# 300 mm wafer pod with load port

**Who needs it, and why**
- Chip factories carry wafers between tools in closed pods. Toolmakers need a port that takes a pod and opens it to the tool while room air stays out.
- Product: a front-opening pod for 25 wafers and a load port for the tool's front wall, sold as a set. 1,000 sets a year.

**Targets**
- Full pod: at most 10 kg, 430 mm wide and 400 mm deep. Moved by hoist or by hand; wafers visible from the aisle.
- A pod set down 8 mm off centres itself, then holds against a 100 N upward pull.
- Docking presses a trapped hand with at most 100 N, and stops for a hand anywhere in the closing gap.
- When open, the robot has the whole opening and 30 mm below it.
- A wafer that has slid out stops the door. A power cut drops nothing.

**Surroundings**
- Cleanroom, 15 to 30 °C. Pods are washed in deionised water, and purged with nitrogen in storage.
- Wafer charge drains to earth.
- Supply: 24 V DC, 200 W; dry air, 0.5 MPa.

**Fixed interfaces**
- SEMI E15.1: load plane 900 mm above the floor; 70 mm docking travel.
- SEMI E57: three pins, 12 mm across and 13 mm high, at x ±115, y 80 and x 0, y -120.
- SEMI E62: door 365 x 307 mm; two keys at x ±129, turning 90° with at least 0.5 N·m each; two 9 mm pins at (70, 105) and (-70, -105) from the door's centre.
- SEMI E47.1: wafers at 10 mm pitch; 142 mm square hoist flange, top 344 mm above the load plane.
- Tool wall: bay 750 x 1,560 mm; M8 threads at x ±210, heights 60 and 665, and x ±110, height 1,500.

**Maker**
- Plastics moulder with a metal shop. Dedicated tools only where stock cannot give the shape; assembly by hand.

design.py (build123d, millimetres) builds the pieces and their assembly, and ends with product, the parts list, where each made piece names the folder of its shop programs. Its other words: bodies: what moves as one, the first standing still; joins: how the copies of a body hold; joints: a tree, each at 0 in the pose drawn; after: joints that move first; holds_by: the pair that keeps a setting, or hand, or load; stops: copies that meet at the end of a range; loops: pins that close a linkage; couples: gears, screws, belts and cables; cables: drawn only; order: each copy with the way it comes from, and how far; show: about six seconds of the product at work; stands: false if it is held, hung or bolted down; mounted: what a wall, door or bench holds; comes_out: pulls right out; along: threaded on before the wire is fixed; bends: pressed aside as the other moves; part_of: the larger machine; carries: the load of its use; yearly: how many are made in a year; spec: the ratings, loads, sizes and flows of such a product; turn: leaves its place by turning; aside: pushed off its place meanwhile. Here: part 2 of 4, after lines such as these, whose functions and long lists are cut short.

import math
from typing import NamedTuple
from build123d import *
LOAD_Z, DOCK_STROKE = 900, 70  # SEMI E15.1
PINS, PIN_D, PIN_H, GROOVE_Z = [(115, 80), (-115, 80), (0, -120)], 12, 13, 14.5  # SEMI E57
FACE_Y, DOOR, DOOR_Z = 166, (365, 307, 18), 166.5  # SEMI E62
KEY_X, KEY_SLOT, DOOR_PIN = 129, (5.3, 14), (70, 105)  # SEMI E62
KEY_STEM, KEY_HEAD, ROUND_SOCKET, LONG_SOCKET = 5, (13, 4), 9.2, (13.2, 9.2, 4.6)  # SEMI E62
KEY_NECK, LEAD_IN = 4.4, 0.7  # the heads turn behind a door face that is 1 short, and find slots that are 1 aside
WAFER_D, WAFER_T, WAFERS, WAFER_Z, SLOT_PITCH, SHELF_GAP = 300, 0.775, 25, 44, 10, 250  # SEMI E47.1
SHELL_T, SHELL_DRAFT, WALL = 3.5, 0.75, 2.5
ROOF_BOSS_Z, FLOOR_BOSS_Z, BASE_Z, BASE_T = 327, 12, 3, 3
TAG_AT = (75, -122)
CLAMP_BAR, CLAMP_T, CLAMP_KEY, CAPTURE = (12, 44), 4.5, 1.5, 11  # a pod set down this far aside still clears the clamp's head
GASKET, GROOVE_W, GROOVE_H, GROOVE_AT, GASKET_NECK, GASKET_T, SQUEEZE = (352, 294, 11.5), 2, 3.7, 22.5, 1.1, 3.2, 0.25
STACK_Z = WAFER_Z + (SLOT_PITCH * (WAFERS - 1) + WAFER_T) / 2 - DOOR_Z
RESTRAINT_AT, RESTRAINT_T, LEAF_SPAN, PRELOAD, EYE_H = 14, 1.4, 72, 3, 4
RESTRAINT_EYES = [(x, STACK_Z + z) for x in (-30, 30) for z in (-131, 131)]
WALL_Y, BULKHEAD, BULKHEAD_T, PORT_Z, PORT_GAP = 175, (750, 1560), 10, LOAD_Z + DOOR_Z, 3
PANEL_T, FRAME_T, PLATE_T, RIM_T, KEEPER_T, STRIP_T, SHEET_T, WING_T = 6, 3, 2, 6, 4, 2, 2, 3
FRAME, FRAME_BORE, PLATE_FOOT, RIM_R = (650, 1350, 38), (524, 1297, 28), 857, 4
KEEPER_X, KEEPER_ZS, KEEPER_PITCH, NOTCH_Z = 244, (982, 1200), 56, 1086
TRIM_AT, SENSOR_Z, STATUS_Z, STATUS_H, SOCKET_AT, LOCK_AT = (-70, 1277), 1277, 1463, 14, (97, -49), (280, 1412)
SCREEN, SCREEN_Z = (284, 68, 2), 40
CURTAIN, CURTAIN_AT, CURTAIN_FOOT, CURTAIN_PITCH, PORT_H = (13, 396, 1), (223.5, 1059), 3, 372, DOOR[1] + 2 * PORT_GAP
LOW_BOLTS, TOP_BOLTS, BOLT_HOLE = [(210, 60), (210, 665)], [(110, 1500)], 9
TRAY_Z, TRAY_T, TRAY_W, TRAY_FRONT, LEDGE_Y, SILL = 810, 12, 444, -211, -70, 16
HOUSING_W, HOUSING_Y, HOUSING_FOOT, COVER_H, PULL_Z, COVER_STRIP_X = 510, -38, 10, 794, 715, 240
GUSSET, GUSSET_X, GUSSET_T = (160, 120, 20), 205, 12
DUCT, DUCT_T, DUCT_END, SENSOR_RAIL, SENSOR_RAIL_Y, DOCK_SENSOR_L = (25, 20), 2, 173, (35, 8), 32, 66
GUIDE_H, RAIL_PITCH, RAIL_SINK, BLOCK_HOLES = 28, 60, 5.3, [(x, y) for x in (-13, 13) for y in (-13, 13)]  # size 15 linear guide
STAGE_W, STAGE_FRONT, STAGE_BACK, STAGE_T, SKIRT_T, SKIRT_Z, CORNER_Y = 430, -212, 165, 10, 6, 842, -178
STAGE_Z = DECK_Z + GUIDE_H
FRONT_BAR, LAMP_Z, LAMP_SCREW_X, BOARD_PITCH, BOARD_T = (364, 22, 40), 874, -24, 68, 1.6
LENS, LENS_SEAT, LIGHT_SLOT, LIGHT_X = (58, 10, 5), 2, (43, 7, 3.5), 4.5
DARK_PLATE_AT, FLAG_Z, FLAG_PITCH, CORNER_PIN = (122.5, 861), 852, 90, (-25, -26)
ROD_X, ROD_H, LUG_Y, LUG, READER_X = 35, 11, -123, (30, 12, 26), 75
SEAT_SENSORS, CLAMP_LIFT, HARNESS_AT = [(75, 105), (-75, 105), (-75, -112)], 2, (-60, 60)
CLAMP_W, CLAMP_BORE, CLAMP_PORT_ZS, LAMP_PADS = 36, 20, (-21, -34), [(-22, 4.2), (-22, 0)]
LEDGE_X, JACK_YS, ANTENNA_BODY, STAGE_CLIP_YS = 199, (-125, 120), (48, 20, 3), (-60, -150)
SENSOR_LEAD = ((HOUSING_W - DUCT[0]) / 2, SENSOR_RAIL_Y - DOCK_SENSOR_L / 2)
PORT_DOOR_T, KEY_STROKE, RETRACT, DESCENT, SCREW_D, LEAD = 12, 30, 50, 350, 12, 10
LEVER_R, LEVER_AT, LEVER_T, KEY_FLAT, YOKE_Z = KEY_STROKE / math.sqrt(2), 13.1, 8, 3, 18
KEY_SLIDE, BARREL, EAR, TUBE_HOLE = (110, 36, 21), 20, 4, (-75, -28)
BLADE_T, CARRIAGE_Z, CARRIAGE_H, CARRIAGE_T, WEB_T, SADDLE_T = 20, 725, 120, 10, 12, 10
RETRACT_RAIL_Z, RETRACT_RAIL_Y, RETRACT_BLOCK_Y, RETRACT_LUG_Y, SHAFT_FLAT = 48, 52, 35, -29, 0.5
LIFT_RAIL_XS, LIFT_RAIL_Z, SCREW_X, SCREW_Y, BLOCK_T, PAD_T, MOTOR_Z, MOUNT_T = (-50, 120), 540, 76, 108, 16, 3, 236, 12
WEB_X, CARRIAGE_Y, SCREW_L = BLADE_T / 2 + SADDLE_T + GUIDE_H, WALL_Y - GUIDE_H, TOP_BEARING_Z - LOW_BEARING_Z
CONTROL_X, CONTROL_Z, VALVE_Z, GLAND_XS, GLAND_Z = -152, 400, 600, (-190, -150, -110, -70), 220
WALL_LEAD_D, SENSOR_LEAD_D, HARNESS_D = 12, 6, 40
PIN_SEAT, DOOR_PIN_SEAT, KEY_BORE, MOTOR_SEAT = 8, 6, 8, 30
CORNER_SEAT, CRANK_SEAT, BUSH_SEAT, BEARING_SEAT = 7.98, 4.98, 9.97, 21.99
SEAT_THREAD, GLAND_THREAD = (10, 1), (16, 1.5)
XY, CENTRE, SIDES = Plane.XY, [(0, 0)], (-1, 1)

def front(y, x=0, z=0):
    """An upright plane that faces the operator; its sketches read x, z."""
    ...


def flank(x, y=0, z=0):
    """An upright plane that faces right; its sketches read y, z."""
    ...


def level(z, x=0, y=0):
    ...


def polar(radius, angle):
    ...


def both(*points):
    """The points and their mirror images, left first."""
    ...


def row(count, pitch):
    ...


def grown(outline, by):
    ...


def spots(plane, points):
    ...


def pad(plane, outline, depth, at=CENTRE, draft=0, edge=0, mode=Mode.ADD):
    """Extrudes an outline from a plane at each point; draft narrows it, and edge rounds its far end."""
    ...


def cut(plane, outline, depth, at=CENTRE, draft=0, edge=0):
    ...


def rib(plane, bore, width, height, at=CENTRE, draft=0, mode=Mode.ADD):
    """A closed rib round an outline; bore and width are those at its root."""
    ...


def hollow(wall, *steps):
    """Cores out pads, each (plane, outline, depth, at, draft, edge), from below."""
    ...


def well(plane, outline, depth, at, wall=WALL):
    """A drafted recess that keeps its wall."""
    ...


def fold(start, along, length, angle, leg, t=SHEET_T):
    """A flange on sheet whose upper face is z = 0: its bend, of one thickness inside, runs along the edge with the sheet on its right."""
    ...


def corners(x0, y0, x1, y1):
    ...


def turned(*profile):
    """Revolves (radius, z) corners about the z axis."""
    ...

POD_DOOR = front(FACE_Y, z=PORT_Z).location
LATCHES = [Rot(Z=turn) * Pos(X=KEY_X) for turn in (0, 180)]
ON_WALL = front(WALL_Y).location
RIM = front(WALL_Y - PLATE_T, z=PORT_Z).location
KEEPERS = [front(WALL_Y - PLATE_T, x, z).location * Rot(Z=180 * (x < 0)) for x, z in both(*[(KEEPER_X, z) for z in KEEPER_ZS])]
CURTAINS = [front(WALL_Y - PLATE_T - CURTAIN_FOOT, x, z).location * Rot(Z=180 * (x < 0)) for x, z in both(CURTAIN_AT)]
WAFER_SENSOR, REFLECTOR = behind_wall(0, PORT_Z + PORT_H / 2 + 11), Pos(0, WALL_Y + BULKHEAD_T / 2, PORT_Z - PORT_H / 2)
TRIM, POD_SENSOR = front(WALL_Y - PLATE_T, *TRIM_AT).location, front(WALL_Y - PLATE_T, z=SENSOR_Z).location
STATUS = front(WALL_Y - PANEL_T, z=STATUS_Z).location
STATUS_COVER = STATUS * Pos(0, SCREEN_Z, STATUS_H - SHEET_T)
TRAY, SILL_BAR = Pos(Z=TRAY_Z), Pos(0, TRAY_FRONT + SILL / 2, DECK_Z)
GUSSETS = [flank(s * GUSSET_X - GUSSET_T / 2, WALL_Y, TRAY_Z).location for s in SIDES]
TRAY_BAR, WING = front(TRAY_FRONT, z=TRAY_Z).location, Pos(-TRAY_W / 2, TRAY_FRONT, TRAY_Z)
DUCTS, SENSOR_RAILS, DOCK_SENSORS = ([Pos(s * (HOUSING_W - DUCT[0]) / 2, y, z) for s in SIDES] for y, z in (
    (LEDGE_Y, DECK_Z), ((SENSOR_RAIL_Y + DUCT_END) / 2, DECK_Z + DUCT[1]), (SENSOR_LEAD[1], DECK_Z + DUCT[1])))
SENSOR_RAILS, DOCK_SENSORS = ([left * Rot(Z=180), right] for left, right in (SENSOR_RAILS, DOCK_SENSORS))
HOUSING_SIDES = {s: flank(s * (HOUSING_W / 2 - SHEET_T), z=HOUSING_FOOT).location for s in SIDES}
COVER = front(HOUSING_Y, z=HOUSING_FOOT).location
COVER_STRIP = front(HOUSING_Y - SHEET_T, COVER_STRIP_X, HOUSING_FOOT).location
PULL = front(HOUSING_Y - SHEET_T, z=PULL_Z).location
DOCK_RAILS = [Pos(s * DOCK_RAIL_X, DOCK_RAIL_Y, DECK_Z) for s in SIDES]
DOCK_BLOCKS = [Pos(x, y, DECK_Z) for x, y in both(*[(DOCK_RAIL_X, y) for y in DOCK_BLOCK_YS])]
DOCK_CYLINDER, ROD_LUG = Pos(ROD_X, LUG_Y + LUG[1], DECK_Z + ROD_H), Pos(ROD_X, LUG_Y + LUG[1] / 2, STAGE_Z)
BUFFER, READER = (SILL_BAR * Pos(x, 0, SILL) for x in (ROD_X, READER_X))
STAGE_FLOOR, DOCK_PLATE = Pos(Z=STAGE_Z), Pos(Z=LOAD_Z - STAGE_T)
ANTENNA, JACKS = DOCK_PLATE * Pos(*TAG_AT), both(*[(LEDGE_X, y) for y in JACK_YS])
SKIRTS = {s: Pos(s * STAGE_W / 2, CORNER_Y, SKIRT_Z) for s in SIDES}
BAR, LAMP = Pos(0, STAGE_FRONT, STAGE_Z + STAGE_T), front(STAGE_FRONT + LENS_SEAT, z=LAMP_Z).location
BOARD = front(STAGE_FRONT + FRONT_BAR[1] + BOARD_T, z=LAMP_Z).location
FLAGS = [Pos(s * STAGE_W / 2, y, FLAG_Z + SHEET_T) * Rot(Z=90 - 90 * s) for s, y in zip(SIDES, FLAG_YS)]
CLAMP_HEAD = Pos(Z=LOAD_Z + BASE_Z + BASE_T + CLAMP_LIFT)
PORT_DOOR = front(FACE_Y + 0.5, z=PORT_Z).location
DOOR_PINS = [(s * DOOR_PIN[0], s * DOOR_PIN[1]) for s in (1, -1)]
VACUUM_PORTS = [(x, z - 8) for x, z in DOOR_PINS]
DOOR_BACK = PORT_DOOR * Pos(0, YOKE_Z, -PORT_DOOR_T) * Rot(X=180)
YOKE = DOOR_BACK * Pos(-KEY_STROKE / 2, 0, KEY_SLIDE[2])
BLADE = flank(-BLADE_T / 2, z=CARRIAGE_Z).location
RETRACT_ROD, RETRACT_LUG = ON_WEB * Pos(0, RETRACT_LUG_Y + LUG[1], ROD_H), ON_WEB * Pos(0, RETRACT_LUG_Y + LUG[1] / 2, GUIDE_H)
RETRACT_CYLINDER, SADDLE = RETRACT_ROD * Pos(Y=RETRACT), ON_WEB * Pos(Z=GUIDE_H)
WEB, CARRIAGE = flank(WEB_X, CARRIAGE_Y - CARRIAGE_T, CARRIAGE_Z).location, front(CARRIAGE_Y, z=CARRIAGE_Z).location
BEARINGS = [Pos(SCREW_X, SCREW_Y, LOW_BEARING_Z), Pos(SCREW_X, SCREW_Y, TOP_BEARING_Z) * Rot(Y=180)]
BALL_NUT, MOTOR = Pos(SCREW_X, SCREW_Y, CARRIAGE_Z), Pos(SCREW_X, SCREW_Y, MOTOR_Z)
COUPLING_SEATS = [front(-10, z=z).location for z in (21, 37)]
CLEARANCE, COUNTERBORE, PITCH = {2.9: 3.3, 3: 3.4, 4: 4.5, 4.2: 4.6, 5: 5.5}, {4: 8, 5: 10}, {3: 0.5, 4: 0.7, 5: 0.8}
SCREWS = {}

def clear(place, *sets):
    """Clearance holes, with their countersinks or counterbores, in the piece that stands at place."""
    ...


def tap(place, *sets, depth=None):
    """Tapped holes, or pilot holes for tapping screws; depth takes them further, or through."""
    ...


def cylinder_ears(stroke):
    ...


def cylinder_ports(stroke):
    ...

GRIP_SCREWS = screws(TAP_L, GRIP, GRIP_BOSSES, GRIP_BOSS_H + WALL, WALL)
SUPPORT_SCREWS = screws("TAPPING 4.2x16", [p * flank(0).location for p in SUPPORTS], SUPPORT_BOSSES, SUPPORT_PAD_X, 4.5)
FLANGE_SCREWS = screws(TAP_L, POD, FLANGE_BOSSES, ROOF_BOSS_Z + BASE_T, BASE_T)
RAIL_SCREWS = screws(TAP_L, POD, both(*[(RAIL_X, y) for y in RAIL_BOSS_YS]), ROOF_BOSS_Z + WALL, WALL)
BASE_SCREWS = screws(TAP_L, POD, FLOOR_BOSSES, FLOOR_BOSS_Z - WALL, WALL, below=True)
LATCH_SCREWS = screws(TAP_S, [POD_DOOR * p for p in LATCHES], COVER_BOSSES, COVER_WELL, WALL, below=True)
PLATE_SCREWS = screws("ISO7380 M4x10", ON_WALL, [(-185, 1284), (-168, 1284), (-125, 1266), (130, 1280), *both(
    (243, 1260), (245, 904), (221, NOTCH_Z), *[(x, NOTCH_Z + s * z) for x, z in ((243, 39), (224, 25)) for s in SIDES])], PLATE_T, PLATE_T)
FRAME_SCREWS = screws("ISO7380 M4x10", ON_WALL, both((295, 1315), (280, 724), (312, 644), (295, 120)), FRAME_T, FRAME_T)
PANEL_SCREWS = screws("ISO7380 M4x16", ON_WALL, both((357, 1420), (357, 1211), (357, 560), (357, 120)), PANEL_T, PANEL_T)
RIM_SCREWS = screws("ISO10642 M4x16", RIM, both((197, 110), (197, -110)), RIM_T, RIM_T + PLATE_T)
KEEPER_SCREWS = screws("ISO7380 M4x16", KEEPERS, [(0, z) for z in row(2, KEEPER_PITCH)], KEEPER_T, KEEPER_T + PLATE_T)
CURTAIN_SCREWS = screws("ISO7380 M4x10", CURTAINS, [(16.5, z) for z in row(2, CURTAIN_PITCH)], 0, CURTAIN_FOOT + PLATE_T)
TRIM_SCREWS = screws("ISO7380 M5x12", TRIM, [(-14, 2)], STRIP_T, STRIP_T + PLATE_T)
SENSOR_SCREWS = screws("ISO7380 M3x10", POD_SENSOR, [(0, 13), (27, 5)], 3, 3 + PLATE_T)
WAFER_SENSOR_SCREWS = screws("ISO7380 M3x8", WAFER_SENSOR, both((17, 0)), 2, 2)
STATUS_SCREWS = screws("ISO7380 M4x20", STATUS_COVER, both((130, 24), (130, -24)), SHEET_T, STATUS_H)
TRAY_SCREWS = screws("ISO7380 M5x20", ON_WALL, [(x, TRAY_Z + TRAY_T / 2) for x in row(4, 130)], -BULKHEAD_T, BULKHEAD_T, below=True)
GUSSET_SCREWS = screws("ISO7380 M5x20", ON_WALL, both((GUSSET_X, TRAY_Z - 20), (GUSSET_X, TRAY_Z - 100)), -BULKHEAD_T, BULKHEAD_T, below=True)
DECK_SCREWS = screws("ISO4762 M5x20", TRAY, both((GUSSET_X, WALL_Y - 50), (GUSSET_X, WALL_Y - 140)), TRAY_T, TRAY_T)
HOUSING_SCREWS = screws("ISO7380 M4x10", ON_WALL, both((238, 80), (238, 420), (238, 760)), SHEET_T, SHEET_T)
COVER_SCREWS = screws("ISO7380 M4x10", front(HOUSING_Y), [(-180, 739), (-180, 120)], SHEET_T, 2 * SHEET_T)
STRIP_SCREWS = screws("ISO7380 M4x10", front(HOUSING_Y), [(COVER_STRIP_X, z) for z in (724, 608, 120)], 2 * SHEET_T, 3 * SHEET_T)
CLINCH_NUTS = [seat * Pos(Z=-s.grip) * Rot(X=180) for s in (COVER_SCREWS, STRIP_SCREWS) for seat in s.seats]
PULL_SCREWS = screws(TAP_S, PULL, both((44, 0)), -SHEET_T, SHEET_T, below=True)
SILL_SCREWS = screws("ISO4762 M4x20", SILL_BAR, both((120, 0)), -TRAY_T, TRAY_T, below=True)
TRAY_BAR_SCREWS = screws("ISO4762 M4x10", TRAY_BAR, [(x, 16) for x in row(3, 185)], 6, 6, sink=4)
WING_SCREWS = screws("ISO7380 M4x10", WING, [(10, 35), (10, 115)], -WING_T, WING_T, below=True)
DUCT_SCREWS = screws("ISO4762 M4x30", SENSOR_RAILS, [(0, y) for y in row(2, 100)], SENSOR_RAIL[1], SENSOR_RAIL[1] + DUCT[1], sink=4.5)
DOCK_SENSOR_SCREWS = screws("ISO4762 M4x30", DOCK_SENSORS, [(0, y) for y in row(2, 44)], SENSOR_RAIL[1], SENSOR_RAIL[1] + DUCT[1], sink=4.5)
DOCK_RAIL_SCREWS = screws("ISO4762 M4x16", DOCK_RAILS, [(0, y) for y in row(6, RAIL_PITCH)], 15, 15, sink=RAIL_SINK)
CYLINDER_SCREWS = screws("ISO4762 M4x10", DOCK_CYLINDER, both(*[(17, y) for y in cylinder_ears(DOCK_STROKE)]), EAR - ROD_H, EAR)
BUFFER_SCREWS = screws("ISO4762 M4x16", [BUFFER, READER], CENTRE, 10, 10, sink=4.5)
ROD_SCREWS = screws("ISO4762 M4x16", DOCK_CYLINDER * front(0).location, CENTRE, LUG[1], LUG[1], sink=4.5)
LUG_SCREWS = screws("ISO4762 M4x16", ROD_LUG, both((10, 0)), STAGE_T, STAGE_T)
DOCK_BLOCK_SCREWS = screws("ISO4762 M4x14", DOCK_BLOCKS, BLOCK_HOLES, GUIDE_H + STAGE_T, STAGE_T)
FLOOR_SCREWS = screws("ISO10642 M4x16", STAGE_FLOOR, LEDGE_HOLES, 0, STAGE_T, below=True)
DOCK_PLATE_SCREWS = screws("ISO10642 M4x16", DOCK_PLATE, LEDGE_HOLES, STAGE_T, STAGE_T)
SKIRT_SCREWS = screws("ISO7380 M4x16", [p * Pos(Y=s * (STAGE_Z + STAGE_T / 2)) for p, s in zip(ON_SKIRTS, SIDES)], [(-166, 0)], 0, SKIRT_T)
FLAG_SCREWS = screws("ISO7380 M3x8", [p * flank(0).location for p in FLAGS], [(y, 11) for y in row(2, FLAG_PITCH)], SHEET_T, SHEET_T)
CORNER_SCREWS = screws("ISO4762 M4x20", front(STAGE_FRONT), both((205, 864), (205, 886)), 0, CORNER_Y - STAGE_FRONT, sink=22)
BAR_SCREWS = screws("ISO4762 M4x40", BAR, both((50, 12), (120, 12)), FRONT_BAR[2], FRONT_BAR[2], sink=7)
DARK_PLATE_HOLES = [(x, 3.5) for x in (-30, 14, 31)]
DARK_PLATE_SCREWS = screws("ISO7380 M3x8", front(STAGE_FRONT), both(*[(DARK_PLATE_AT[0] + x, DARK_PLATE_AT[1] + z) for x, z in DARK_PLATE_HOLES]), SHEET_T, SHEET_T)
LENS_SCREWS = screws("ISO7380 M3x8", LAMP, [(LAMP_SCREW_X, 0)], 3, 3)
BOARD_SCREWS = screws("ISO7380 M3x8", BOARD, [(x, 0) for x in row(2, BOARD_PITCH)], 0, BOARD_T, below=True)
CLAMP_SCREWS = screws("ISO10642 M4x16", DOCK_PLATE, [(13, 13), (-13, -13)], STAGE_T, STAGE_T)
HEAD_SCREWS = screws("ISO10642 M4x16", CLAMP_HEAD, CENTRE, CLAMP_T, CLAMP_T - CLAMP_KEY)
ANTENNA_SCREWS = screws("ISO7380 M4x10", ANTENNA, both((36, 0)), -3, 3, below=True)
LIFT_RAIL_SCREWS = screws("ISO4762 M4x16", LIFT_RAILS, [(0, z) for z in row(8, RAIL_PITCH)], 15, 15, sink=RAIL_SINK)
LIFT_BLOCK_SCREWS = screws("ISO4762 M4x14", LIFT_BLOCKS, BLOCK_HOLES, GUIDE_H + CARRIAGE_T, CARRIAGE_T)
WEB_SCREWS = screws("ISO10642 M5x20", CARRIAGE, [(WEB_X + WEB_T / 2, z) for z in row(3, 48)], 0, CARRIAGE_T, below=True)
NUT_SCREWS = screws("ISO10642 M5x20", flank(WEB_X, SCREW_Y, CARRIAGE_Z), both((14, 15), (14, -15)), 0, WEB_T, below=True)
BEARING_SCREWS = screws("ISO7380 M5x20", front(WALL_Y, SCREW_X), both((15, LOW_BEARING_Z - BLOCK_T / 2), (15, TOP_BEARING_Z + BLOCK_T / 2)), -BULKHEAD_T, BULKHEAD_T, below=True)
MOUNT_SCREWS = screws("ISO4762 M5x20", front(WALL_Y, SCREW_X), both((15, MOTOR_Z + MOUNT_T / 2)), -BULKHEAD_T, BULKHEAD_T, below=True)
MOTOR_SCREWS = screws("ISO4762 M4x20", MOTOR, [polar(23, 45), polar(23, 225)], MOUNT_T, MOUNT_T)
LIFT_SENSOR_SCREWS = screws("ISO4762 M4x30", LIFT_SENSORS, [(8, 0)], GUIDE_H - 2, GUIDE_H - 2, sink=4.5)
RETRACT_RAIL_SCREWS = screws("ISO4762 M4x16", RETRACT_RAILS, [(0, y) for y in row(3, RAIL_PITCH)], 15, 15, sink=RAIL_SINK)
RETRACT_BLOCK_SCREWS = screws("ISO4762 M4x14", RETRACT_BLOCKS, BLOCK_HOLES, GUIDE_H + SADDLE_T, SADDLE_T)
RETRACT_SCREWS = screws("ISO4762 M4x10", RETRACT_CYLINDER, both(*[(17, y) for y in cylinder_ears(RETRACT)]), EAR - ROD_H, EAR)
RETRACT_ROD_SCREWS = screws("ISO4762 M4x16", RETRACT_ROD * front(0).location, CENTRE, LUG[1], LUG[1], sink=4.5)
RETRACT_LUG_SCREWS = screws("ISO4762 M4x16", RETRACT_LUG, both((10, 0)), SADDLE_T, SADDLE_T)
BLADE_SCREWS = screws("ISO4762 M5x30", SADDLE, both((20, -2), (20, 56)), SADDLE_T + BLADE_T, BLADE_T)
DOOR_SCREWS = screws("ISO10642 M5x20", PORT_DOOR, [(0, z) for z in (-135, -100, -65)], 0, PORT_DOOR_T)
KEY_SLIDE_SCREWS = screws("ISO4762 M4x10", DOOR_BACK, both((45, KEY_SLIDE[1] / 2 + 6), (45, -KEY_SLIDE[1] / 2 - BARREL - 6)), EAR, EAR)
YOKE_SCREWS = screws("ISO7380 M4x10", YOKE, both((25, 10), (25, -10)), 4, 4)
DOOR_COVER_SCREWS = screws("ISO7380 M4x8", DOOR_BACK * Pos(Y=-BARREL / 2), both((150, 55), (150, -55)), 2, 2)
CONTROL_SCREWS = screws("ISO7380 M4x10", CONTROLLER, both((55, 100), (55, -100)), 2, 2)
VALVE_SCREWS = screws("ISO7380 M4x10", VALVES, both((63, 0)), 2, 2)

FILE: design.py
def make_gasket():
    grip, foot, waist, barb, web, reach, bead = 0.15, 0.9, 1, 1.5, 0.8, 5.6, 1.8
    bore = grown(GASKET, -grip)
    with BuildPart() as gasket:
        rib(level(-foot), bore, GROOVE_W + 2 * grip, foot + GASKET_NECK)
        rib(level(-foot), grown(GASKET, 0.3), GROOVE_W - 0.6, -waist)
        rib(level(-foot - waist), grown(GASKET, -2 * grip), GROOVE_W + 4 * grip, -barb, draft=22)  # a barb, deep in the groove
        rib(level(GASKET_NECK), bore, reach, web)  # a lip, which shuts with about 50 N
        rib(level(GASKET_NECK + web), grown(bore, reach - bead), bead, GASKET_T - GASKET_NECK - web, draft=10)
    return gasket.part


def make_wafer_restraint():
    """Each leaf spans the door's two ledges, at 0.75 N/mm, and is drawn free. A wafer bends it PRELOAD, less 1.1 of play and bow in the pod: 1.4 N."""
    seat, leaves = FACE_Y - WAFER_D / 2 - RESTRAINT_AT + PRELOAD, [STACK_Z + z for z in row(WAFERS, SLOT_PITCH)]
    with BuildPart() as restraint:
        pad(XY, (LEAF_SPAN + 10, 270, 7), RESTRAINT_T, [(0, STACK_Z)])
        cut(XY, (LEAF_SPAN, 3.6, 1.8), RESTRAINT_T, [(0, STACK_Z + z) for z in row(WAFERS + 1, SLOT_PITCH)])
        pad(level(RESTRAINT_T), (2, 6), seat + 1.3 - RESTRAINT_T, [(0, z) for z in leaves], draft=1)
        cut(flank(-2), [(-2.6, seat + 1.5), (-0.5, seat), (0.5, seat), (2.6, seat + 1.5)], 4, [(z, 0) for z in leaves])  # notches
        pad(level(RESTRAINT_T), 6, EYE_H - RESTRAINT_T, RESTRAINT_EYES, draft=1)
        cut(XY, 3, EYE_H, RESTRAINT_EYES)
    return restraint.part


# The wall
def arch(outline, foot, thickness, mode=Mode.ADD):
    """A plate from foot up to the outline's height, with round upper corners."""
    width, top, radius = outline
    with BuildSketch(mode=Mode.PRIVATE) as plate:
        Polygon(*corners(-width / 2, foot, width / 2, top), align=None)
        fillet(plate.vertices().group_by(Axis.Y)[-1], radius)
    extrude(plate.sketch, thickness, mode=mode)


def offset_arch(outline, by):
    return outline[0] + 2 * by, outline[1] + by, outline[2] + by


def lock_holes(depth):
    cut(XY, 10.2, depth, both(LOCK_AT))
    cut(XY, (22, 7, 2), depth, both(LOCK_AT))


STATUS_HOLES = [(x, z + STATUS_Z) for x, z in both(SOCKET_AT)]
BEAM_LEADS = both((CURTAIN_AT[0], 1225))
WALL_LEADS = [(0, SENSOR_Z), *STATUS_HOLES, *BEAM_LEADS]
UNDER_PLATE = (PLATE_SCREWS, RIM_SCREWS, KEEPER_SCREWS, CURTAIN_SCREWS, TRIM_SCREWS, SENSOR_SCREWS)


def make_bulkhead():
    with BuildPart() as bulkhead:
        arch((*BULKHEAD, 4), 0, -BULKHEAD_T)
        cut(XY, grown(DOOR, PORT_GAP), -BULKHEAD_T, [(0, PORT_Z)])
        cut(XY, (BLADE_T + 16, DESCENT + 70, 3), -BULKHEAD_T, [(0, CARRIAGE_Z - DESCENT / 2)])  # the door arm's slot
        cut(XY, (24, 44, 3), -BULKHEAD_T, [(0, PORT_Z + PORT_H / 2)])  # for the wafer sensor
        lock_holes(-BULKHEAD_T)
        cut(XY, WALL_LEAD_D, -BULKHEAD_T, WALL_LEADS)
        cut(XY, 6, -3, [(seat.position.X, seat.position.Z) for seat in STATUS_SCREWS.seats])  # room for the screws' tips
        cut(XY, GLAND_THREAD[0], -BULKHEAD_T, [(x, GLAND_Z) for x in GLAND_XS])
        # The plate is a whole bay of the tool's wall. M8 bolts go into the tool's frame from the front, behind the covers
        cut(XY, BOLT_HOLE, -BULKHEAD_T, both(*LOW_BOLTS, *TOP_BOLTS))
        clear(ON_WALL, TRAY_SCREWS, GUSSET_SCREWS, BEARING_SCREWS, MOUNT_SCREWS)
        tap(ON_WALL, *UNDER_PLATE, FRAME_SCREWS, PANEL_SCREWS, HOUSING_SCREWS, LIFT_RAIL_SCREWS, CONTROL_SCREWS, VALVE_SCREWS, LIFT_SENSOR_SCREWS, WAFER_SENSOR_SCREWS, depth=BULKHEAD_T)
    return bulkhead.part


def make_front_panel():
    with BuildPart() as panel:
        arch((*BULKHEAD, 4), 0, PANEL_T)
        arch(offset_arch(FRAME, 5), 0, PANEL_T, Mode.SUBTRACT)
        lock_holes(PANEL_T)
        cut(XY, 40, PANEL_T, STATUS_HOLES)
        cut(XY, 2 * BOLT_HOLE, PANEL_T, both(*TOP_BOLTS))
        clear(ON_WALL, PANEL_SCREWS)
        tap(ON_WALL, STATUS_SCREWS)
    return panel.part


def make_frame():
    with BuildPart() as frame:
        arch(FRAME, 0, FRAME_T)
        arch(FRAME_BORE, 0, FRAME_T, Mode.SUBTRACT)
        clear(ON_WALL, FRAME_SCREWS)
    return frame.part


def make_port_plate():
    with BuildPart() as plate:
        arch(offset_arch(FRAME_BORE, -2), PLATE_FOOT, PLATE_T)
        cut(XY, grown(DOOR, PORT_GAP), PLATE_T, [(0, PORT_Z)])
        cut(XY, (62, 56, 7), PLATE_T, both((FRAME_BORE[0] / 2, NOTCH_Z)))
        cut(XY, 16, PLATE_T, [(0, SENSOR_Z)])
        cut(XY, WALL_LEAD_D - 1, PLATE_T, BEAM_LEADS)  # wider than the bushes' bores
        for fixing in UNDER_PLATE:
            cut(XY, CLEARANCE[fixing.d], PLATE_T, [(seat.position.X, seat.position.Z) for seat in fixing.seats])
    return plate.part


def make_port_rim():
    with BuildPart() as rim:
        pad(XY, (418, 361, 30), RIM_T, [(0, 6)], edge=RIM_R)
        cut(XY, grown(DOOR, PORT_GAP), RIM_T)
        clear(RIM, RIM_SCREWS)
    return rim.part


def make_keeper():
    with BuildPart() as keeper:
        pad(XY, (23, 68, 4), KEEPER_T, [(3.5, 0)])
        cut(XY, (26, 44, 2), KEEPER_T, [(15, 0)])
        clear(KEEPERS[0], KEEPER_SCREWS)
    return keeper.part


def make_trim_strip():
    with BuildPart() as strip:
        pad(XY, (74, 35, 1.5), STRIP_T)
        clear(TRIM, TRIM_SCREWS)
    return strip.part


def make_status_panel():
    body = (XY, (316, 170, 5), STATUS_H, CENTRE, 3, 3)
    with BuildPart() as panel:
        pad(*body)
        hollow(WALL, body)
        well(level(STATUS_H), SCREEN, SHEET_T, [(0, SCREEN_Z)])
        pad(level(STATUS_H - SHEET_T), 8.5, SHEET_T - STATUS_H, [(s.position.X, s.position.Z - STATUS_Z) for s in STATUS_SCREWS.seats], draft=1)
        cut(level(STATUS_H), (26, 11), -WALL, both(SOCKET_AT))
        clear(STATUS, STATUS_SCREWS)
    return panel.part


def make_status_cover():
    with BuildPart() as cover:
        pad(XY, grown(SCREEN, -0.8), SHEET_T)
        clear(STATUS_COVER, STATUS_SCREWS)
    return cover.part


# Tray and drive housing
def make_tray():  # its back edge is milled square
    with BuildPart() as tray:
        pad(XY, corners(-TRAY_W / 2, TRAY_FRONT, TRAY_W / 2, WALL_Y), TRAY_T)
        pad(XY, corners(-HOUSING_W / 2, LEDGE_Y, HOUSING_W / 2, WALL_Y), TRAY_T)
        cut(XY, HARNESS_D, TRAY_T, [HARNESS_AT])
        cut(XY, SENSOR_LEAD_D, TRAY_T, both(SENSOR_LEAD))
        clear(TRAY, SILL_SCREWS, DECK_SCREWS)
        tap(TRAY, TRAY_SCREWS)
        tap(TRAY, WING_SCREWS, DUCT_SCREWS, DOCK_SENSOR_SCREWS, DOCK_RAIL_SCREWS, CYLINDER_SCREWS, depth=TRAY_T)
    return tray.part


def make_gusset():  # holds the tray square to the wall
    reach, drop, end = GUSSET
    with BuildPart() as gusset:
        pad(XY, [(0, 0), (-reach, 0), (-reach, -end), (-end, -drop), (0, -drop)], GUSSET_T)
        tap(GUSSETS[0], GUSSET_SCREWS, DECK_SCREWS)
    return gusset.part


def make_sill():
    with BuildPart() as sill:
        pad(XY, (TRAY_W - 8, SILL), SILL)
        tap(SILL_BAR, SILL_SCREWS, BUFFER_SCREWS, depth=SILL)
        tap(SILL_BAR, TRAY_BAR_SCREWS)
    return sill.part


def make_tray_bar():
    with BuildPart() as bar:
        pad(XY, (TRAY_W, 22), 6, [(0, 11)])
        clear(TRAY_BAR, TRAY_BAR_SCREWS)
    return bar.part


def make_wing():
    edge, length = -46, LEDGE_Y - TRAY_FRONT - 1
    with BuildPart() as wing:
        pad(XY, [(edge, 3), (edge + 3, 3), (edge + 3, 0), (-1, 0), (-1, 3), (20, 3), (20, length), (edge, length)], -WING_T)
        fold((-1, 0), (-1, 0), -edge - 4, 90, [(0, 0), (42, 0), (47, 1), (63, 15), (63, 19), (0, 19)], WING_T)
        fold((edge, 3), (0, 1), length - 3, 45, [(0, 0), (length - 3, 0), (length - 3, 12), (4, 28), (0, 24)], WING_T)
        clear(WING, WING_SCREWS)
    return wing.part


def make_duct():
    with BuildPart() as duct:
        pad(front(0, z=DUCT[1] / 2), DUCT, LEDGE_Y - DUCT_END)
        cut(front(0, z=DUCT[1] / 2), (DUCT[0] - 2 * DUCT_T, DUCT[1] - 2 * DUCT_T), LEDGE_Y - DUCT_END)
        cut(XY, SENSOR_LEAD_D, DUCT[1], [(0, SENSOR_LEAD[1] - LEDGE_Y)])  # for the sensor's lead
        clear(DUCTS[0], DUCT_SCREWS, DOCK_SENSOR_SCREWS)
    return duct.part


def make_sensor_rail():
    with BuildPart() as rail:
        pad(XY, (SENSOR_RAIL[0], DUCT_END - SENSOR_RAIL_Y), SENSOR_RAIL[1], [((DUCT[0] - SENSOR_RAIL[0]) / 2, 0)])
        clear(SENSOR_RAILS[0], DUCT_SCREWS)
    return rail.part


def make_housing_side(side):
    height, near, far = TRAY_Z - HOUSING_FOOT, HOUSING_Y + 2 * SHEET_T, WALL_Y - 2 * SHEET_T
    with BuildPart() as channel:
        pad(XY, corners(near, 0, far, height), -SHEET_T)
        fold((near, 0), (0, 1), height, 90, corners(0, 0, height, 86 if side < 0 else 26))
        fold((far, height), (0, -1), height, 90, corners(0, 0, height, 24))
        if side > 0:
            mirror(about=XY, mode=Mode.REPLACE)
        clear(HOUSING_SIDES[side], HOUSING_SCREWS)
        for seat in HOUSING_SCREWS.seats:
            cut(Plane(HOUSING_SIDES[side].inverse() * seat).offset(far - near), 9, 10)  # for the screwdriver
        for nut in CLINCH_NUTS:
            cut(Plane(HOUSING_SIDES[side].inverse() * nut), 5.4, -SHEET_T)
    return channel.part


def make_front_cover():
    with BuildPart() as cover:
        arch((HOUSING_W, COVER_H, 2), 0, SHEET_T)
        clear(COVER, COVER_SCREWS, STRIP_SCREWS, PULL_SCREWS)
    return cover.part


def make_cover_strip():
    with BuildPart() as strip:
        arch((HOUSING_W - 2 * COVER_STRIP_X, COVER_H, 2), 0, SHEET_T)
        clear(COVER_STRIP, STRIP_SCREWS)
    return strip.part


def make_pull():
    body = (XY, (106, 34, 5), 12, CENTRE, 3, 2.5)
    with BuildPart() as pull:
        pad(*body)
        hollow(2, body)
        well(level(12), (72, 21, 2), 10, CENTRE, 2)
        pad(level(10), 6, -10, [(seat.position.X, 0) for seat in PULL_SCREWS.seats], draft=1)
        tap(PULL, PULL_SCREWS, depth=10)
    return pull.part


# The stage
INSIDE_X = STAGE_W / 2 - SKIRT_T


def make_stage_floor():
    with BuildPart() as floor:
        pad(XY, corners(-INSIDE_X, CORNER_Y + 0.5, INSIDE_X, STAGE_BACK), STAGE_T)
        pad(XY, corners(-162, STAGE_FRONT, 162, 0), STAGE_T)
        cut(XY, (110, 190, 15), STAGE_T, [(-35, 55)])  # for clamp and harness
        clear(STAGE_FLOOR, DOCK_BLOCK_SCREWS, LUG_SCREWS, FLOOR_SCREWS)
        tap(STAGE_FLOOR, BAR_SCREWS, depth=STAGE_T)
        tap(STAGE_FLOOR, SKIRT_SCREWS)
    return floor.part


def make_dock_plate():
    with BuildPart() as plate:
        pad(XY, corners(0.5 - INSIDE_X, -160, INSIDE_X - 0.5, STAGE_BACK), STAGE_T)
        pad(XY, corners(-150, STAGE_FRONT + FRONT_BAR[1] + 0.5, 150, 0), STAGE_T)
        cut(XY, PIN_SEAT, STAGE_T, PINS)
        cut(XY, SEAT_THREAD[0], STAGE_T, SEAT_SENSORS)
        cut(XY, 12, STAGE_T)
        cut(XY, grown(ANTENNA_BODY, 5), STAGE_T, [TAG_AT])  # no metal between antenna and tag
        cut(XY, 4, STAGE_T, JACKS)  # set screws that stand on the skirts level the pins to the port door
        clear(DOCK_PLATE, DOCK_PLATE_SCREWS, CLAMP_SCREWS)
        tap(DOCK_PLATE, ANTENNA_SCREWS, depth=STAGE_T)
    return plate.part


def make_skirt(side):
    low, high, top = STAGE_Z + STAGE_T - SKIRT_Z, LOAD_Z - STAGE_T - SKIRT_Z, LOAD_Z - SKIRT_Z
    with BuildPart() as skirt:
        with BuildSketch(front(0)):
            Polygon(*corners(-SKIRT_T, 0, 0, top), align=None)
            for z in (low, high - 8):
                Polygon(*corners(-25, z, 0, z + 8), align=None)
        extrude(amount=CORNER_Y - STAGE_BACK)
        if side < 0:
            mirror(about=Plane.YZ, mode=Mode.REPLACE)
        clear(SKIRTS[side], SKIRT_SCREWS)
        tap(SKIRTS[side], FLOOR_SCREWS, DOCK_PLATE_SCREWS, CORNER_SCREWS, FLAG_SCREWS)
    return skirt.part


def make_front_bar():
    length, depth, height = FRONT_BAR
    lamp = front(0, z=LAMP_Z - STAGE_Z - STAGE_T)
    with BuildPart() as bar:
        pad(XY, (length, depth), height, [(0, depth / 2)])
        cut(lamp, grown(LENS, 0.2), -LENS_SEAT)
        cut(lamp, LIGHT_SLOT, -depth, [(LIGHT_X, 0)])
        cut(lamp.offset(-depth), (56, 18, 4), 10)
        clear(BAR, BAR_SCREWS)
        tap(BAR, DARK_PLATE_SCREWS, BOARD_SCREWS, LENS_SCREWS)
    return bar.part


def make_corner_block(side):
    depth, top = CORNER_Y - STAGE_FRONT, LOAD_Z - SKIRT_Z
    with BuildPart() as block:
        pad(front(0), [(0, 0), (0, top), (-18, top), (-18, 24), (-32.5, 24), (-32.5, 17.5), (-52, 17.5), (-52, 0)], depth)
        cut(level(top), corners(-20, -depth, 0, 10 - depth), -6)
        cut(flank(0), (44, 14, 3), -3, [(0, 11)])
        cut(level(24), CORNER_SEAT, -10, [CORNER_PIN])
        if side < 0:
            mirror(about=Plane.YZ, mode=Mode.REPLACE)
        clear(SKIRTS[side], CORNER_SCREWS)
    return block.part


def make_dark_plate():
    with BuildPart() as plate:
        pad(level(-SHEET_T / 2), (78, 19, 1), SHEET_T)
        cut(level(-SHEET_T / 2), CLEARANCE[3], SHEET_T, DARK_PLATE_HOLES)
    return plate.part


def make_flag():
    with BuildPart() as flag:
        pad(XY, corners(2 * SHEET_T, -57, 26, 57), -SHEET_T)
        fold((2 * SHEET_T, -57), (0, 1), 114, 90, corners(0, 0, 114, 14))
        clear(FLAGS[0], FLAG_SCREWS)
    return flag.part


def make_lamp_lens():
    with BuildPart() as lens:
        pad(XY, LENS, 3)
        clear(LAMP, LENS_SCREWS)
    return lens.part


def make_lamp_board():
    with BuildPart() as board:
        pad(XY, (BOARD_PITCH + 10, 24), BOARD_T)
        clear(BOARD, BOARD_SCREWS)
    return board.part


def make_rod_lug():
    with BuildPart() as lug:
        pad(XY, LUG[:2], -LUG[2])
        clear(ROD_LUG, ROD_SCREWS)
        tap(ROD_LUG, LUG_SCREWS)
    return lug.part


def make_kinematic_pin():  # SEMI E57
    crown = 10
    shoulder = GROOVE_Z - PIN_D / 2 - crown * (math.sqrt(2) - 1)
    tip = (PIN_D / 2 - crown + math.sqrt(crown**2 - (PIN_H - shoulder) ** 2), PIN_H)
    with BuildPart() as pin:
        with BuildSketch(Plane.XZ):
            with BuildLine():
                Polyline(tip, (0, PIN_H), (0, -9), (3.5, -9), (4.015, -8), (4.015, 0), (PIN_D / 2, 0), (PIN_D / 2, shoulder))
                RadiusArc(tip, (PIN_D / 2, shoulder), crown)
            make_face()
        revolve()
    return pin.part


def make_clamp_head():  # stands lower than the pins
    with BuildPart() as head:
        pad(XY, CLAMP_BAR, CLAMP_T)
        cut(XY, (CLAMP_BAR[0], 6), CLAMP_KEY)  # takes the flats of the rod
        clear(CLAMP_HEAD, HEAD_SCREWS)
    return head.part


# The door opener
def make_port_door():
    keys = both((KEY_X, 0))
    with BuildPart() as door:
        pad(XY, DOOR, -PORT_DOOR_T)
        cut(XY, BUSH_SEAT, -PORT_DOOR_T, keys)
        cut(XY, 14, -2.6, keys)
        cut(XY, DOOR_PIN_SEAT, -PORT_DOOR_T, DOOR_PINS)
        cut(XY, 26, -3, DOOR_PINS)
        cut(XY, 5, -PORT_DOOR_T, VACUUM_PORTS)
        clear(PORT_DOOR, DOOR_SCREWS)
        tap(PORT_DOOR, KEY_SLIDE_SCREWS, DOOR_COVER_SCREWS)
    return door.part


def make_latch_key():  # SEMI E62
    end, stem, head, top = -LEVER_AT - LEVER_T, KEY_STEM / 2, KEY_HEAD[0] / 2, KEY_NECK + KEY_HEAD[1]
    with BuildPart() as key:
        turned((0, end), (3.5, end), (3.975, end + 0.5), (3.975, -2.5), (head, -2.5), (head, -0.5), (stem, -0.5), (stem, KEY_NECK), (head, KEY_NECK), (head, top - 0.5), (head - 0.5, top), (0, top))
        cut(level(top), (KEY_STEM, 14), -KEY_HEAD[1], both((KEY_STEM, 0)))
        for s in SIDES:
            cut(front(7, s * stem, top), [(0, 0), (-s * LEAD_IN, 0), (0, -LEAD_IN / math.tan(math.radians(30)))][::s], 14)
        cut(Plane(Rot(Z=-45) * Pos(Z=end)), (2, 8), LEVER_T - 1, [(KEY_FLAT + 1, 0)])  # flat for the set screw
    return key.part


def make_door_pin():  # SEMI E62
    with BuildPart() as pin:
        turned((0, -10), (2.5, -10), (3.015, -9), (3.015, -3), (4.5, -3), (4.5, 8.5), (3, 11), (0, 11))
    return pin.part


def make_key_lever():
    with BuildPart() as lever:
        pad(XY, (LEVER_R + 17, 16, 5), LEVER_T, [((LEVER_R - 3) / 2, 0)])
        cut(XY, KEY_BORE, LEVER_T)
        cut(XY, CRANK_SEAT, LEVER_T, [(LEVER_R, 0)])
        cut(flank(0, z=LEVER_T / 2), 4, -10)
    return lever.part


def make_yoke():
    with BuildPart() as yoke:
        pad(XY, (2 * KEY_X + 20, 30, 3), 4)
        cut(XY, (5.3, 14, 2.65), 4, both((KEY_X, 0)))
        clear(YOKE, YOKE_SCREWS)
    return yoke.part


def make_door_cover():
    middle = [(0, -BARREL / 2)]
    body = (XY, (324, 92, 8), 31, middle, 2, 4)
    with BuildPart() as cover:
        pad(*body)
        pad(XY, (336, 124, 6), 2, middle)
        hollow(2, body)
        cut(level(31), 14, -2, [TUBE_HOLE])
        clear(DOOR_BACK, DOOR_COVER_SCREWS)
    return cover.part


def make_door_arm():  # the port door's seat is milled square
    door, behind, rise = FACE_Y + 0.5 + PORT_DOOR_T, WALL_Y + BULKHEAD_T + 4, PORT_Z - CARRIAGE_Z
    with BuildPart() as arm:
        with BuildSketch() as blade:
            Polygon((-12, -30), (behind + 40, -30), (behind + 40, rise - 80), (behind + 10, rise - 50), (door, rise - 50), (door, rise - 150),
                    (behind, rise - 150), (behind, 30), (-12, 30), align=None)
            fillet(blade.vertices().filter_by(lambda v: abs(v.X - behind) < 1), 4)
        extrude(amount=BLADE_T)
        clear(BLADE, BLADE_SCREWS)
        tap(BLADE, DOOR_SCREWS)
    return arm.part


def make_saddle():
    width, back = 2 * RETRACT_RAIL_Z + 40, RETRACT_BLOCK_Y + 30
    with BuildPart() as saddle:
        pad(XY, (width, back - RETRACT_LUG_Y + 2, 4), SADDLE_T, [(0, (back + RETRACT_LUG_Y - 2) / 2)])
        clear(SADDLE, RETRACT_BLOCK_SCREWS, RETRACT_LUG_SCREWS)
        tap(SADDLE, BLADE_SCREWS, depth=SADDLE_T)
    return saddle.part


def make_carriage_plate():
    with BuildPart() as plate:
        pad(XY, (LIFT_RAIL_XS[1] - LIFT_RAIL_XS[0] + 44, CARRIAGE_H, 4), CARRIAGE_T, [(sum(LIFT_RAIL_XS) / 2, 0)])
        cut(XY, (BLADE_T + 16, 68, 3), CARRIAGE_T)
        clear(CARRIAGE, LIFT_BLOCK_SCREWS, WEB_SCREWS)
    return plate.part

def make_carriage_web():
    with BuildPart() as web:
        pad(XY, corners(-155, -CARRIAGE_H / 2, 0, CARRIAGE_H / 2), WEB_T)
        clear(WEB, NUT_SCREWS)
        tap(WEB, WEB_SCREWS)
        tap(WEB, RETRACT_SCREWS, RETRACT_RAIL_SCREWS, depth=WEB_T)
    return web.part


SCREW_BLOCK = corners(-25, -25, 25, WALL_Y - SCREW_Y)


def make_bearing_block():
    with BuildPart() as block:
        pad(XY, SCREW_BLOCK, -BLOCK_T)
        cut(XY, BEARING_SEAT, -7)
        cut(XY, 18, -BLOCK_T)
        tap(BEARINGS[0], BEARING_SCREWS)
    return block.part


def make_motor_mount():
    with BuildPart() as mount:
        pad(XY, SCREW_BLOCK, MOUNT_T)
        cut(XY, MOTOR_SEAT, MOUNT_T)
        clear(MOTOR, MOTOR_SCREWS)
        tap(MOTOR, MOUNT_SCREWS)
    return mount.part


# Bought parts
def make_screw(spec):
    kind, size = spec.split()
    d, length = map(float, size.lstrip("M").split("x"))
    head, high = {"ISO4762": (1.5 * d + 1, d), "ISO7380": (1.9 * d, 0.55 * d), "ISO10642": (2.24 * d, 0), "TAPPING": (1.9 * d, 0.83 * d)}[kind]
    with BuildPart() as screw:
        pad(XY, d, -length)
        if high:
            pad(XY, head, high, edge=0.1 * d if kind == "ISO4762" else 0.45 * d)
        else:
            turned((0, 0), (head / 2, 0), (0, -head / 2))
        cut(level(high), [polar(0.38 * d, turn) for turn in range(0, 360, 60)], -0.4 * d)
    return screw.part


def make_round(*steps, bore=0):
    """A round part from (diameter, from z, to z) steps."""
    with BuildPart() as part:
        for d, start, end in steps:
            pad(level(start), d, end - start)
        if bore:
            cut(level(-500), bore, 1000)
    return part.part


def make_shaft(end, *steps):
    """A round part with a flat for a set screw, from one z to another."""
    with BuildPart() as shaft:
        add(make_round(*steps))
        cut(level(end[0]), (8, 2), end[1] - end[0], [(0, SHAFT_FLAT - 5)])
    return shaft.part


def make_unit(place, fixing, *boxes):
    """A sensor or control box from (outline, height, centre) pads, with its screw holes."""
    with BuildPart() as unit:
        for outline, height, centre in boxes:
            pad(XY, outline, height, [centre])
        clear(place, fixing)
    return unit.part


def make_pod_sensor():
    with BuildPart() as sensor:
        add(make_unit(POD_SENSOR, SENSOR_SCREWS, ((64, 35, 1), 3, (0, 0)), ((44, 22, 2), 6, (0, -4)), ((14, 22, 2), 11, (-15, -4)), ((14, 22, 2), 11, (15, -4))))
        cut(flank(-22), [(-15, 7), (-8, 11), (-15, 11)], 44)  # its lenses look down at 30 degrees, onto the pod's roof or door frame
    return sensor.part


def make_wafer():
    with BuildPart() as wafer:
        pad(XY, WAFER_D, WAFER_T)
        cut(XY, [(0, 1 - WAFER_D / 2), (-2, -1 - WAFER_D / 2), (2, -1 - WAFER_D / 2)], WAFER_T)
    return wafer.part


def make_o_ring(bore, cord):
    with BuildPart() as ring:
        Torus((bore + cord) / 2, cord / 2)
    return ring.part


def make_suction_cup():
    with BuildPart() as cup:
        turned((10.8, -3), (13.2, -3), (13.2, -1.5), (11.5, -1.5), (13.2, 0.7), (12.4, 0.7), (10.8, -1.5))
    return cup.part


def make_bush(hole, length):
    """A rubber sleeve with a flange, drawn over the size of its hole."""
    return make_round((hole + 0.3, -length, 0), (hole + 4, 0, 1.5), bore=hole - 2)


def make_clip(width, height, length):
    """A self-adhesive saddle with a passage of that width and height along y."""
    with BuildPart() as clip:
        pad(XY, (width + 8, length), 1)
        pad(XY, (width + 2, length), height + 2)
        cut(level(1), (width, length), height)
    return clip.part


def make_lock_bezel():
    with BuildPart() as bezel:
        turned((5.05, 0), (14, 0), (14, 2), (12.5, 3.5), (10, 3.5), (9, 2), (5.05, 2))
    return bezel.part


def make_panel_lock():
    reach = PANEL_T + BULKHEAD_T
    with BuildPart() as lock:
        pad(level(2), 15, 3, edge=1)
        cut(level(5), (11, 2), -2)
        pad(level(2), 10, -reach - 6)
        pad(level(-reach), (6, 20, 2), -4)
    return lock.part


def make_panel_insert(pockets):
    with BuildPart() as insert:
        pad(XY, (30, 14, 1), 1)
        pad(XY, (25.8, 10.8), -10)
        cut(level(1), (6, 8), -5, [(x, 0) for x in pockets])
        cut(XY, (1, 12), -9, both((11.4, 0)))
        cut(XY, (2, 12), -0.5, both((12, 0)))
        for s in SIDES:
            pad(front(3), [(s * 12.9, -WALL - 0.1), (s * 13.5, -WALL - 0.1), (s * 12.9, -7)], 6)  # barbs
    return insert.part


RAIL_SECTION = both((7.5, 0), (7.5, 7), (5.5, 9), (7.5, 11), (7.5, 15))
RAIL_SECTION = RAIL_SECTION[5:] + RAIL_SECTION[4::-1]


def make_guide_rail(length, place, fixing):
    with BuildPart() as rail:
        pad(front(length / 2), RAIL_SECTION, length)
        clear(place, fixing)
    return rail.part


def make_guide_block():
    with BuildPart() as block:
        pad(level(4), (34, 60), GUIDE_H - 4)
        cut(front(30), [(x + math.copysign(0.03, x), z + 0.5 * (z == 15)) for x, z in RAIL_SECTION], 60)
        cut(level(GUIDE_H), 4, -6, BLOCK_HOLES)
    return block.part


def make_key_slide():
    length, width, height = KEY_SLIDE
    with BuildPart() as base:
        pad(XY, (length, width + BARREL + 24), EAR, [(0, -BARREL / 2)])
        pad(XY, (length, width + BARREL), height / 2, [(0, -BARREL / 2)])
        pad(XY, (length, BARREL - 0.5), height - 0.5, [(0, -(width + BARREL + 0.5) / 2)])  # the cylinder lies beside the table
        cut(level(2), (length - 10, 16.1), 4.1)
        cut(level(2), (length - 10, 8.1), height)
        clear(DOOR_BACK, KEY_SLIDE_SCREWS)
    return base.part


def make_key_table():
    length, width, height = KEY_SLIDE
    middle = [(-KEY_STROKE / 2, 0)]
    with BuildPart() as table:
        pad(level(height), (length - KEY_STROKE, width), 0.05 - height / 2, middle)
        pad(level(2.05), (length - KEY_STROKE - 10, 16), 4, middle)
        pad(level(2.05), (length - KEY_STROKE - 10, 8), height / 2, middle)
        tap(DOOR_BACK, YOKE_SCREWS)
    return table.part


def make_cylinder(stroke, place, fixing):
    with BuildPart() as body:
        pad(front(10), (2 * ROD_H, 2 * ROD_H, 2), -stroke - 40)
        pad(level(-ROD_H), (44, 14), EAR, [(0, y) for y in cylinder_ears(stroke)])
        cut(front(26), 16, -stroke - 12)
        cut(front(10), 8.05, -16)
        cut(flank(-ROD_H), 4, 6, [(y, 0) for y in cylinder_ports(stroke)])
        clear(place, fixing)
    return body.part


def make_rod(stroke, place, fixing):
    with BuildPart() as rod:
        pad(front(0), 8, -26 - stroke)
        pad(front(26 + stroke), 15.95, -12)
        tap(place, fixing)
    return rod.part


def make_clamp_cylinder():
    with BuildPart() as body:
        pad(XY, (CLAMP_W, CLAMP_W, 3), -48)
        cut(XY, 10.05, -20)
        cut(level(-20), CLAMP_BORE, -15 - CLAMP_LIFT)  # 3 of stroke to spare
        cut(front(CLAMP_W / 2), 4, 12, [(0, z) for z in CLAMP_PORT_ZS])
        tap(DOCK_PLATE, CLAMP_SCREWS)
    return body.part


def make_clamp_rod():
    top = STAGE_T + BASE_Z + BASE_T + CLAMP_LIFT + CLAMP_KEY
    with BuildPart() as rod:
        pad(level(-20), 10, 20 + top)
        pad(level(-20), CLAMP_BORE - 0.05, -12)
        cut(level(top), (12, 4), -CLAMP_KEY - 0.5, [(0, -4.97), (0, 4.97)])
        tap(DOCK_PLATE, HEAD_SCREWS)
    return rod.part


def make_ball_nut():
    with BuildPart() as nut:
        pad(level(-25), (2 * (SCREW_X - WEB_X - WEB_T), 40), 50)
        cut(level(-25), SCREW_D, 50)
        tap(BALL_NUT, NUT_SCREWS)
    return nut.part


def make_coupling():
    with BuildPart() as coupling:
        rib(level(14), 8, 6, 30)
        for seat in COUPLING_SEATS:
            cut(Plane(seat), 4, -8)
    return coupling.part


def make_gland():
    with BuildPart() as gland:
        turned((4.7, -8), (8, -8), (8, 0), (7.6, 0), (7.6, 5.5), (10.6, 5.5), (10.6, 19), (7.6, 25), (4.7, 25))
        pad(XY, [polar(11, turn) for turn in range(0, 360, 60)], 3.5)
        cut(XY, 9.4, 3.5)
    return gland.part


def make_motor():
    with BuildPart() as motor:
        pad(XY, (40, 40, 3), -110)
        pad(XY, 29.97, 2.5)
        cut(level(2.5), 8.05, -30)
        tap(MOTOR, MOTOR_SCREWS)
    return motor.part


if __name__ == "__main__":
    def placed(places, piece):
        return [place * piece for place in places]

    def screwed(spec):
        return placed(SCREWS[spec], make_screw(spec))

    pod_door = [POD_DOOR * latch for latch in LATCHES]
    assembly = Compound(children=[
        ON_WALL * make_bulkhead(),  # Bulkhead-1
        ON_WALL * make_front_panel(),  # Front panel-1
        ON_WALL * make_frame(),  # Frame-1
        ON_WALL * make_port_plate(),  # Port plate-1
        RIM * make_port_rim(),  # Port rim-1
        *placed(KEEPERS, make_keeper()),  # Keeper
        *placed(CURTAINS, make_unit(CURTAINS[0], CURTAIN_SCREWS, (CURTAIN, 30, (0, 0)), *[((29, 14, 2), -CURTAIN_FOOT, (8, z)) for z in row(2, CURTAIN_PITCH)])),  # Light curtain
        TRIM * make_trim_strip(),  # Trim strip-1
        POD_SENSOR * make_pod_sensor(),  # Pod sensor-1
        WAFER_SENSOR * make_unit(WAFER_SENSOR, WAFER_SENSOR_SCREWS, ((44, 20, 2), 2, (0, 0)), ((22, 20, 2), 0.5 - BULKHEAD_T, (0, 0))),  # Wafer sensor-1
        REFLECTOR * Pos(Z=0.5) * Box(20, 8, 1),  # Reflector-1
        STATUS * make_status_panel(),  # Status panel-1
        STATUS_COVER * make_status_cover(),  # Status cover-1
        STATUS * Pos(-SOCKET_AT[0], SOCKET_AT[1], STATUS_H) * make_panel_insert(row(2, 15)),  # Service socket-1
        STATUS * Pos(*SOCKET_AT, STATUS_H) * make_panel_insert([7.5]),  # Earth socket-1
        *placed(spots(front(WALL_Y - PANEL_T), both(LOCK_AT)), make_panel_lock()),  # Panel lock
        *placed(spots(front(WALL_Y - PANEL_T), both(LOCK_AT)), make_lock_bezel()),  # Lock bezel
        TRAY * make_tray(),  # Tray-1
        *placed(GUSSETS, make_gusset()),  # Gusset
        SILL_BAR * make_sill(),  # Sill-1
        TRAY_BAR * make_tray_bar(),  # Tray bar-1
        WING * make_wing(),  # Wing-1
        *placed(DUCTS, make_duct()),  # Duct
        *placed(SENSOR_RAILS, make_sensor_rail()),  # Sensor rail
        *placed(DOCK_SENSORS, make_unit(DOCK_SENSORS[0], DOCK_SENSOR_SCREWS, ((SENSOR_RAIL[0], DOCK_SENSOR_L, 1), SENSOR_RAIL[1], (-5, 0)))),  # Dock sensor
        HOUSING_SIDES[-1] * make_housing_side(-1),  # Left housing side-1
        HOUSING_SIDES[1] * make_housing_side(1),  # Right housing side-1
        *placed(CLINCH_NUTS, make_round((5.4, -0.9, 0), (7.9, 0, 2), bore=4)),  # Clinch nut
        COVER * make_front_cover(),  # Front cover-1
        COVER_STRIP * make_cover_strip(),  # Cover strip-1
        PULL * make_pull(),  # Pull-1
        *placed(DOCK_RAILS, make_guide_rail(360, DOCK_RAILS[0], DOCK_RAIL_SCREWS)),  # Dock rail
        *placed(DOCK_BLOCKS, make_guide_block()),  # Dock block
        DOCK_CYLINDER * make_cylinder(DOCK_STROKE, DOCK_CYLINDER, CYLINDER_SCREWS),  # Dock cylinder-1
        DOCK_CYLINDER * make_rod(DOCK_STROKE, DOCK_CYLINDER, ROD_SCREWS),  # Dock rod-1
        BUFFER * make_unit(BUFFER, BUFFER_SCREWS, (20, 10, (0, 0))),  # Dock buffer-1
        READER * make_unit(READER, BUFFER_SCREWS, ((28, 16, 2), 10, (0, 0))),  # Tag reader-1
        ANTENNA * make_unit(ANTENNA, ANTENNA_SCREWS, ((84, 20, 3), -3, (0, 0)), (ANTENNA_BODY, STAGE_T, (0, 0))),  # Tag antenna-1
        *placed([ROD_LUG, RETRACT_LUG], make_rod_lug()),  # Rod lug
